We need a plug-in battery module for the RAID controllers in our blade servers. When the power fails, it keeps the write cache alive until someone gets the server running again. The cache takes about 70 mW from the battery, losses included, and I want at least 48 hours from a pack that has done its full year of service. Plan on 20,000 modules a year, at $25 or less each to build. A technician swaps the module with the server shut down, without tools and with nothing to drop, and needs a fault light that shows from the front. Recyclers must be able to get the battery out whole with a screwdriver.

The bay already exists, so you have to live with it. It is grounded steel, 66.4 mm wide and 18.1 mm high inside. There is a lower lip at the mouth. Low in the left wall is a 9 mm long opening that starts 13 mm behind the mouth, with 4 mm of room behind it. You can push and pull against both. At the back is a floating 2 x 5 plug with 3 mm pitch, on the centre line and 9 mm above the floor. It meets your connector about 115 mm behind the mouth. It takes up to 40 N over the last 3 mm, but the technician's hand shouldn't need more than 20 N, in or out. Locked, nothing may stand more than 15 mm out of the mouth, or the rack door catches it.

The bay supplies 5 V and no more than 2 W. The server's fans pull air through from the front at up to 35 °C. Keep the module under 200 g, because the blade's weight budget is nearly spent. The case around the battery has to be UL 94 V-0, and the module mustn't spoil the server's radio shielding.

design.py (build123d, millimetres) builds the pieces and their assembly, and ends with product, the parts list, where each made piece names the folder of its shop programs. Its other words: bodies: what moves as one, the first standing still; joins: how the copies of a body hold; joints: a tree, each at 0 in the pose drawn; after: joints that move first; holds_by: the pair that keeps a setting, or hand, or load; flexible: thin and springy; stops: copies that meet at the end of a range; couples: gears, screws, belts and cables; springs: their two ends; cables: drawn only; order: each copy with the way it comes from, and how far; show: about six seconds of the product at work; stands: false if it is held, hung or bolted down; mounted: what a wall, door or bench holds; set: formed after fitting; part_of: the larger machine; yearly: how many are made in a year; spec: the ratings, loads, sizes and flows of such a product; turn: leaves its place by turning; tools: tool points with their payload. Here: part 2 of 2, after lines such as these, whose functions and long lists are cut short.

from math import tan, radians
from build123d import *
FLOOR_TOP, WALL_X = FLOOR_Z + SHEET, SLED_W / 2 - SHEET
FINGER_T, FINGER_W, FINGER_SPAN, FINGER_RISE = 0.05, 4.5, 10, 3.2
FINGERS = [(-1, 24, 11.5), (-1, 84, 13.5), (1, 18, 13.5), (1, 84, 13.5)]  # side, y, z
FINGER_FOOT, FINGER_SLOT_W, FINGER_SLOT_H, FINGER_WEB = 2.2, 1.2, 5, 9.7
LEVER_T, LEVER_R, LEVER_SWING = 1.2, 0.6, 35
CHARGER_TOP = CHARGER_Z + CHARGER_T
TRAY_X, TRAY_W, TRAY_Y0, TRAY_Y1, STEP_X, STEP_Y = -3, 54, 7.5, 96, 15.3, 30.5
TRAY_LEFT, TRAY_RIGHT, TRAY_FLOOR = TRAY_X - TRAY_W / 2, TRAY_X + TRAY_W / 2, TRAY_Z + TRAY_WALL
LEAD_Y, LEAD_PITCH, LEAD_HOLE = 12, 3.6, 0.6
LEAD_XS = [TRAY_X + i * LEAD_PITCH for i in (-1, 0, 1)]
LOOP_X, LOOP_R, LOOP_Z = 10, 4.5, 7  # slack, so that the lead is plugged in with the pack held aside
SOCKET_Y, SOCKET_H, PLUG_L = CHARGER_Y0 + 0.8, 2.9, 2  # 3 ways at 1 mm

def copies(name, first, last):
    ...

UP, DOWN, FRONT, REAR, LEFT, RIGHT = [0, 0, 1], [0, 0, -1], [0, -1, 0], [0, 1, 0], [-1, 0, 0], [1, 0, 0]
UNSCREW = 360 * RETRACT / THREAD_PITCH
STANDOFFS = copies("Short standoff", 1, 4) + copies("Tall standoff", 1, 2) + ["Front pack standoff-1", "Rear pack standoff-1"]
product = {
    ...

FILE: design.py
    "cables": [{"d": 0.8, "finish": f"{colour} plastic",
                "through": [["sled", [x, LEAD_Y, TRAY_FLOOR], DOWN], ["sled", [x + LOOP_R, LEAD_Y, LOOP_Z + way], RIGHT],
                            ["sled", [LOOP_X, LEAD_Y, LOOP_Z + way], RIGHT], ["sled", [LOOP_X + LOOP_R, LEAD_Y + LOOP_R, LOOP_Z + way], REAR],
                            ["sled", [LOOP_X, LEAD_Y + 2 * LOOP_R, LOOP_Z + way], LEFT], ["sled", [TRAY_X + 2 * LOOP_R, LEAD_Y + 2 * LOOP_R, LOOP_Z + way], LEFT],
                            ["sled", [TRAY_X + way, SOCKET_Y - PLUG_L, CHARGER_TOP + SOCKET_H / 2], REAR]]}
               for x, way, colour in zip(LEAD_XS, (-1, 0, 1), ("red", "black", "white"))],

    "order": [
        {"put": ["Sled-1"]},
        {"put": STANDOFFS, "from": DOWN, "travel": 20},
        {"put": ["Locking nut-1"], "from": FRONT, "travel": 8},
        {"put": ["Insulator-1"], "from": UP, "travel": 20},
        {"put": ["Front insulator-1"], "path": [[0, 0, 4], [0, 2, 0], [0, 0, 20]]},
        *[{"put": [f"Grounding spring-{n}"], "path": [[0, -side * FINGER_FOOT, 0], [side * 8, 0, 0]],
           "turn": {"at": [side * WALL_X, y + side * (FINGER_FOOT - FINGER_SPAN / 2), z], "axis": DOWN, "angle": 10}}
          for n, (side, y, z) in enumerate(FINGERS, 1)],
        {"put": ["Bezel-1"], "from": FRONT, "travel": 12},
        {"put": ["Shroud-1"], "path": [[-12, 0, 0], [0, 3, 0], [0, 0, 20]]},
        {"put": ["Light pipe-1"], "from": FRONT, "travel": 100},
        {"put": ["Overlay-1"], "from": FRONT, "travel": 10},
        {"group": "lever", "steps": [
            {"put": ["Lever-1"]},
            {"put": ["Ferrule-1", "Knob spring-1", "Captive screw-1", "Knob-1"], "from": FRONT, "travel": 10}]},
        {"put": ["@lever"], "path": [[0, -4, 0], [0, 0, -20]]},  # its screw is sprung back, and done up after riveting
        {"put": ["Wave washer-1"], "path": [[0, 0, 3], [0, 6, 0], [0, 0, 20]]},
        {"put": ["Pivot rivet-1"], "path": [[0, 0, 4], [0, 6, 0], [0, 0, 20]]},
        {"group": "charger", "steps": [{"put": ["Charger board-1"]}, {"put": ["Stack header-1", "Pack socket-1"], "from": UP, "travel": 10}]},
        {"put": ["@charger"], "from": UP, "travel": 20},
        {"put": copies("Board screw", 1, 4), "from": UP, "travel": 20},
        {"put": ["Pack plug-1"], "path": [[0, -5, 0], [0, 0, 20]]},  # it hangs on the lead of the finished pack
        {"group": "pack", "steps": [
            {"put": ["Tray-1"]},
            {"group": "cell", "steps": [
                {"put": ["Pack board-1"]}, *[{"put": [name], "from": UP, "travel": 12} for name in ("Cell-1", "Tab tape-1", "Thermistor-1")]]},
            {"put": ["@cell"], "from": UP, "travel": 12},
            {"put": ["Label-1"], "from": UP, "travel": 12}]},
        {"put": ["@pack"], "from": UP, "travel": 20},
        {"put": copies("Board screw", 5, 6), "from": UP, "travel": 15},
        {"group": "adapter", "steps": [
            {"put": ["Adapter board-1"]}, {"put": ["Host connector-1", "Stack socket-1", "Fault LED-1"], "from": DOWN, "travel": 10}]},
        {"put": ["@adapter"], "from": UP, "travel": 20},
        {"put": copies("Board screw", 7, 8), "from": UP, "travel": 15},
        {"put": ["Gasket-1"], "from": UP, "travel": 10},
    ],
    "show": [{"light": True, "seconds": 0.8}, {"move": {"knob.turn": UNSCREW}, "seconds": 1.5},
             {"move": {"eject": LEVER_SWING}, "seconds": 1.2}, {"move": {"eject": 0}, "seconds": 1.2},
             {"move": {"knob.turn": 0}, "seconds": 1.5}],
    "stands": False, "mounted": ["Sled-1"], "part_of": "blade server",
    "spec": {
        "volts": 5, "watts": 0.8, "grams": 173,  # charging at 0.125 A
        # The whole module is the spare part, and is swapped with the server shut down
        "swap": {"pull": FRONT, "grip": "Knob-1", "release": "eject", "tools": False, "undo": ["Captive screw-1"]},
        "air": {"in": FRONT, "watts": 0.43, "rise": 8.5},
        "loads": [{"joint": "eject", "newtons": 20}, {"on": "Host connector-1", "newtons": 40, "way": FRONT}],
    },
}
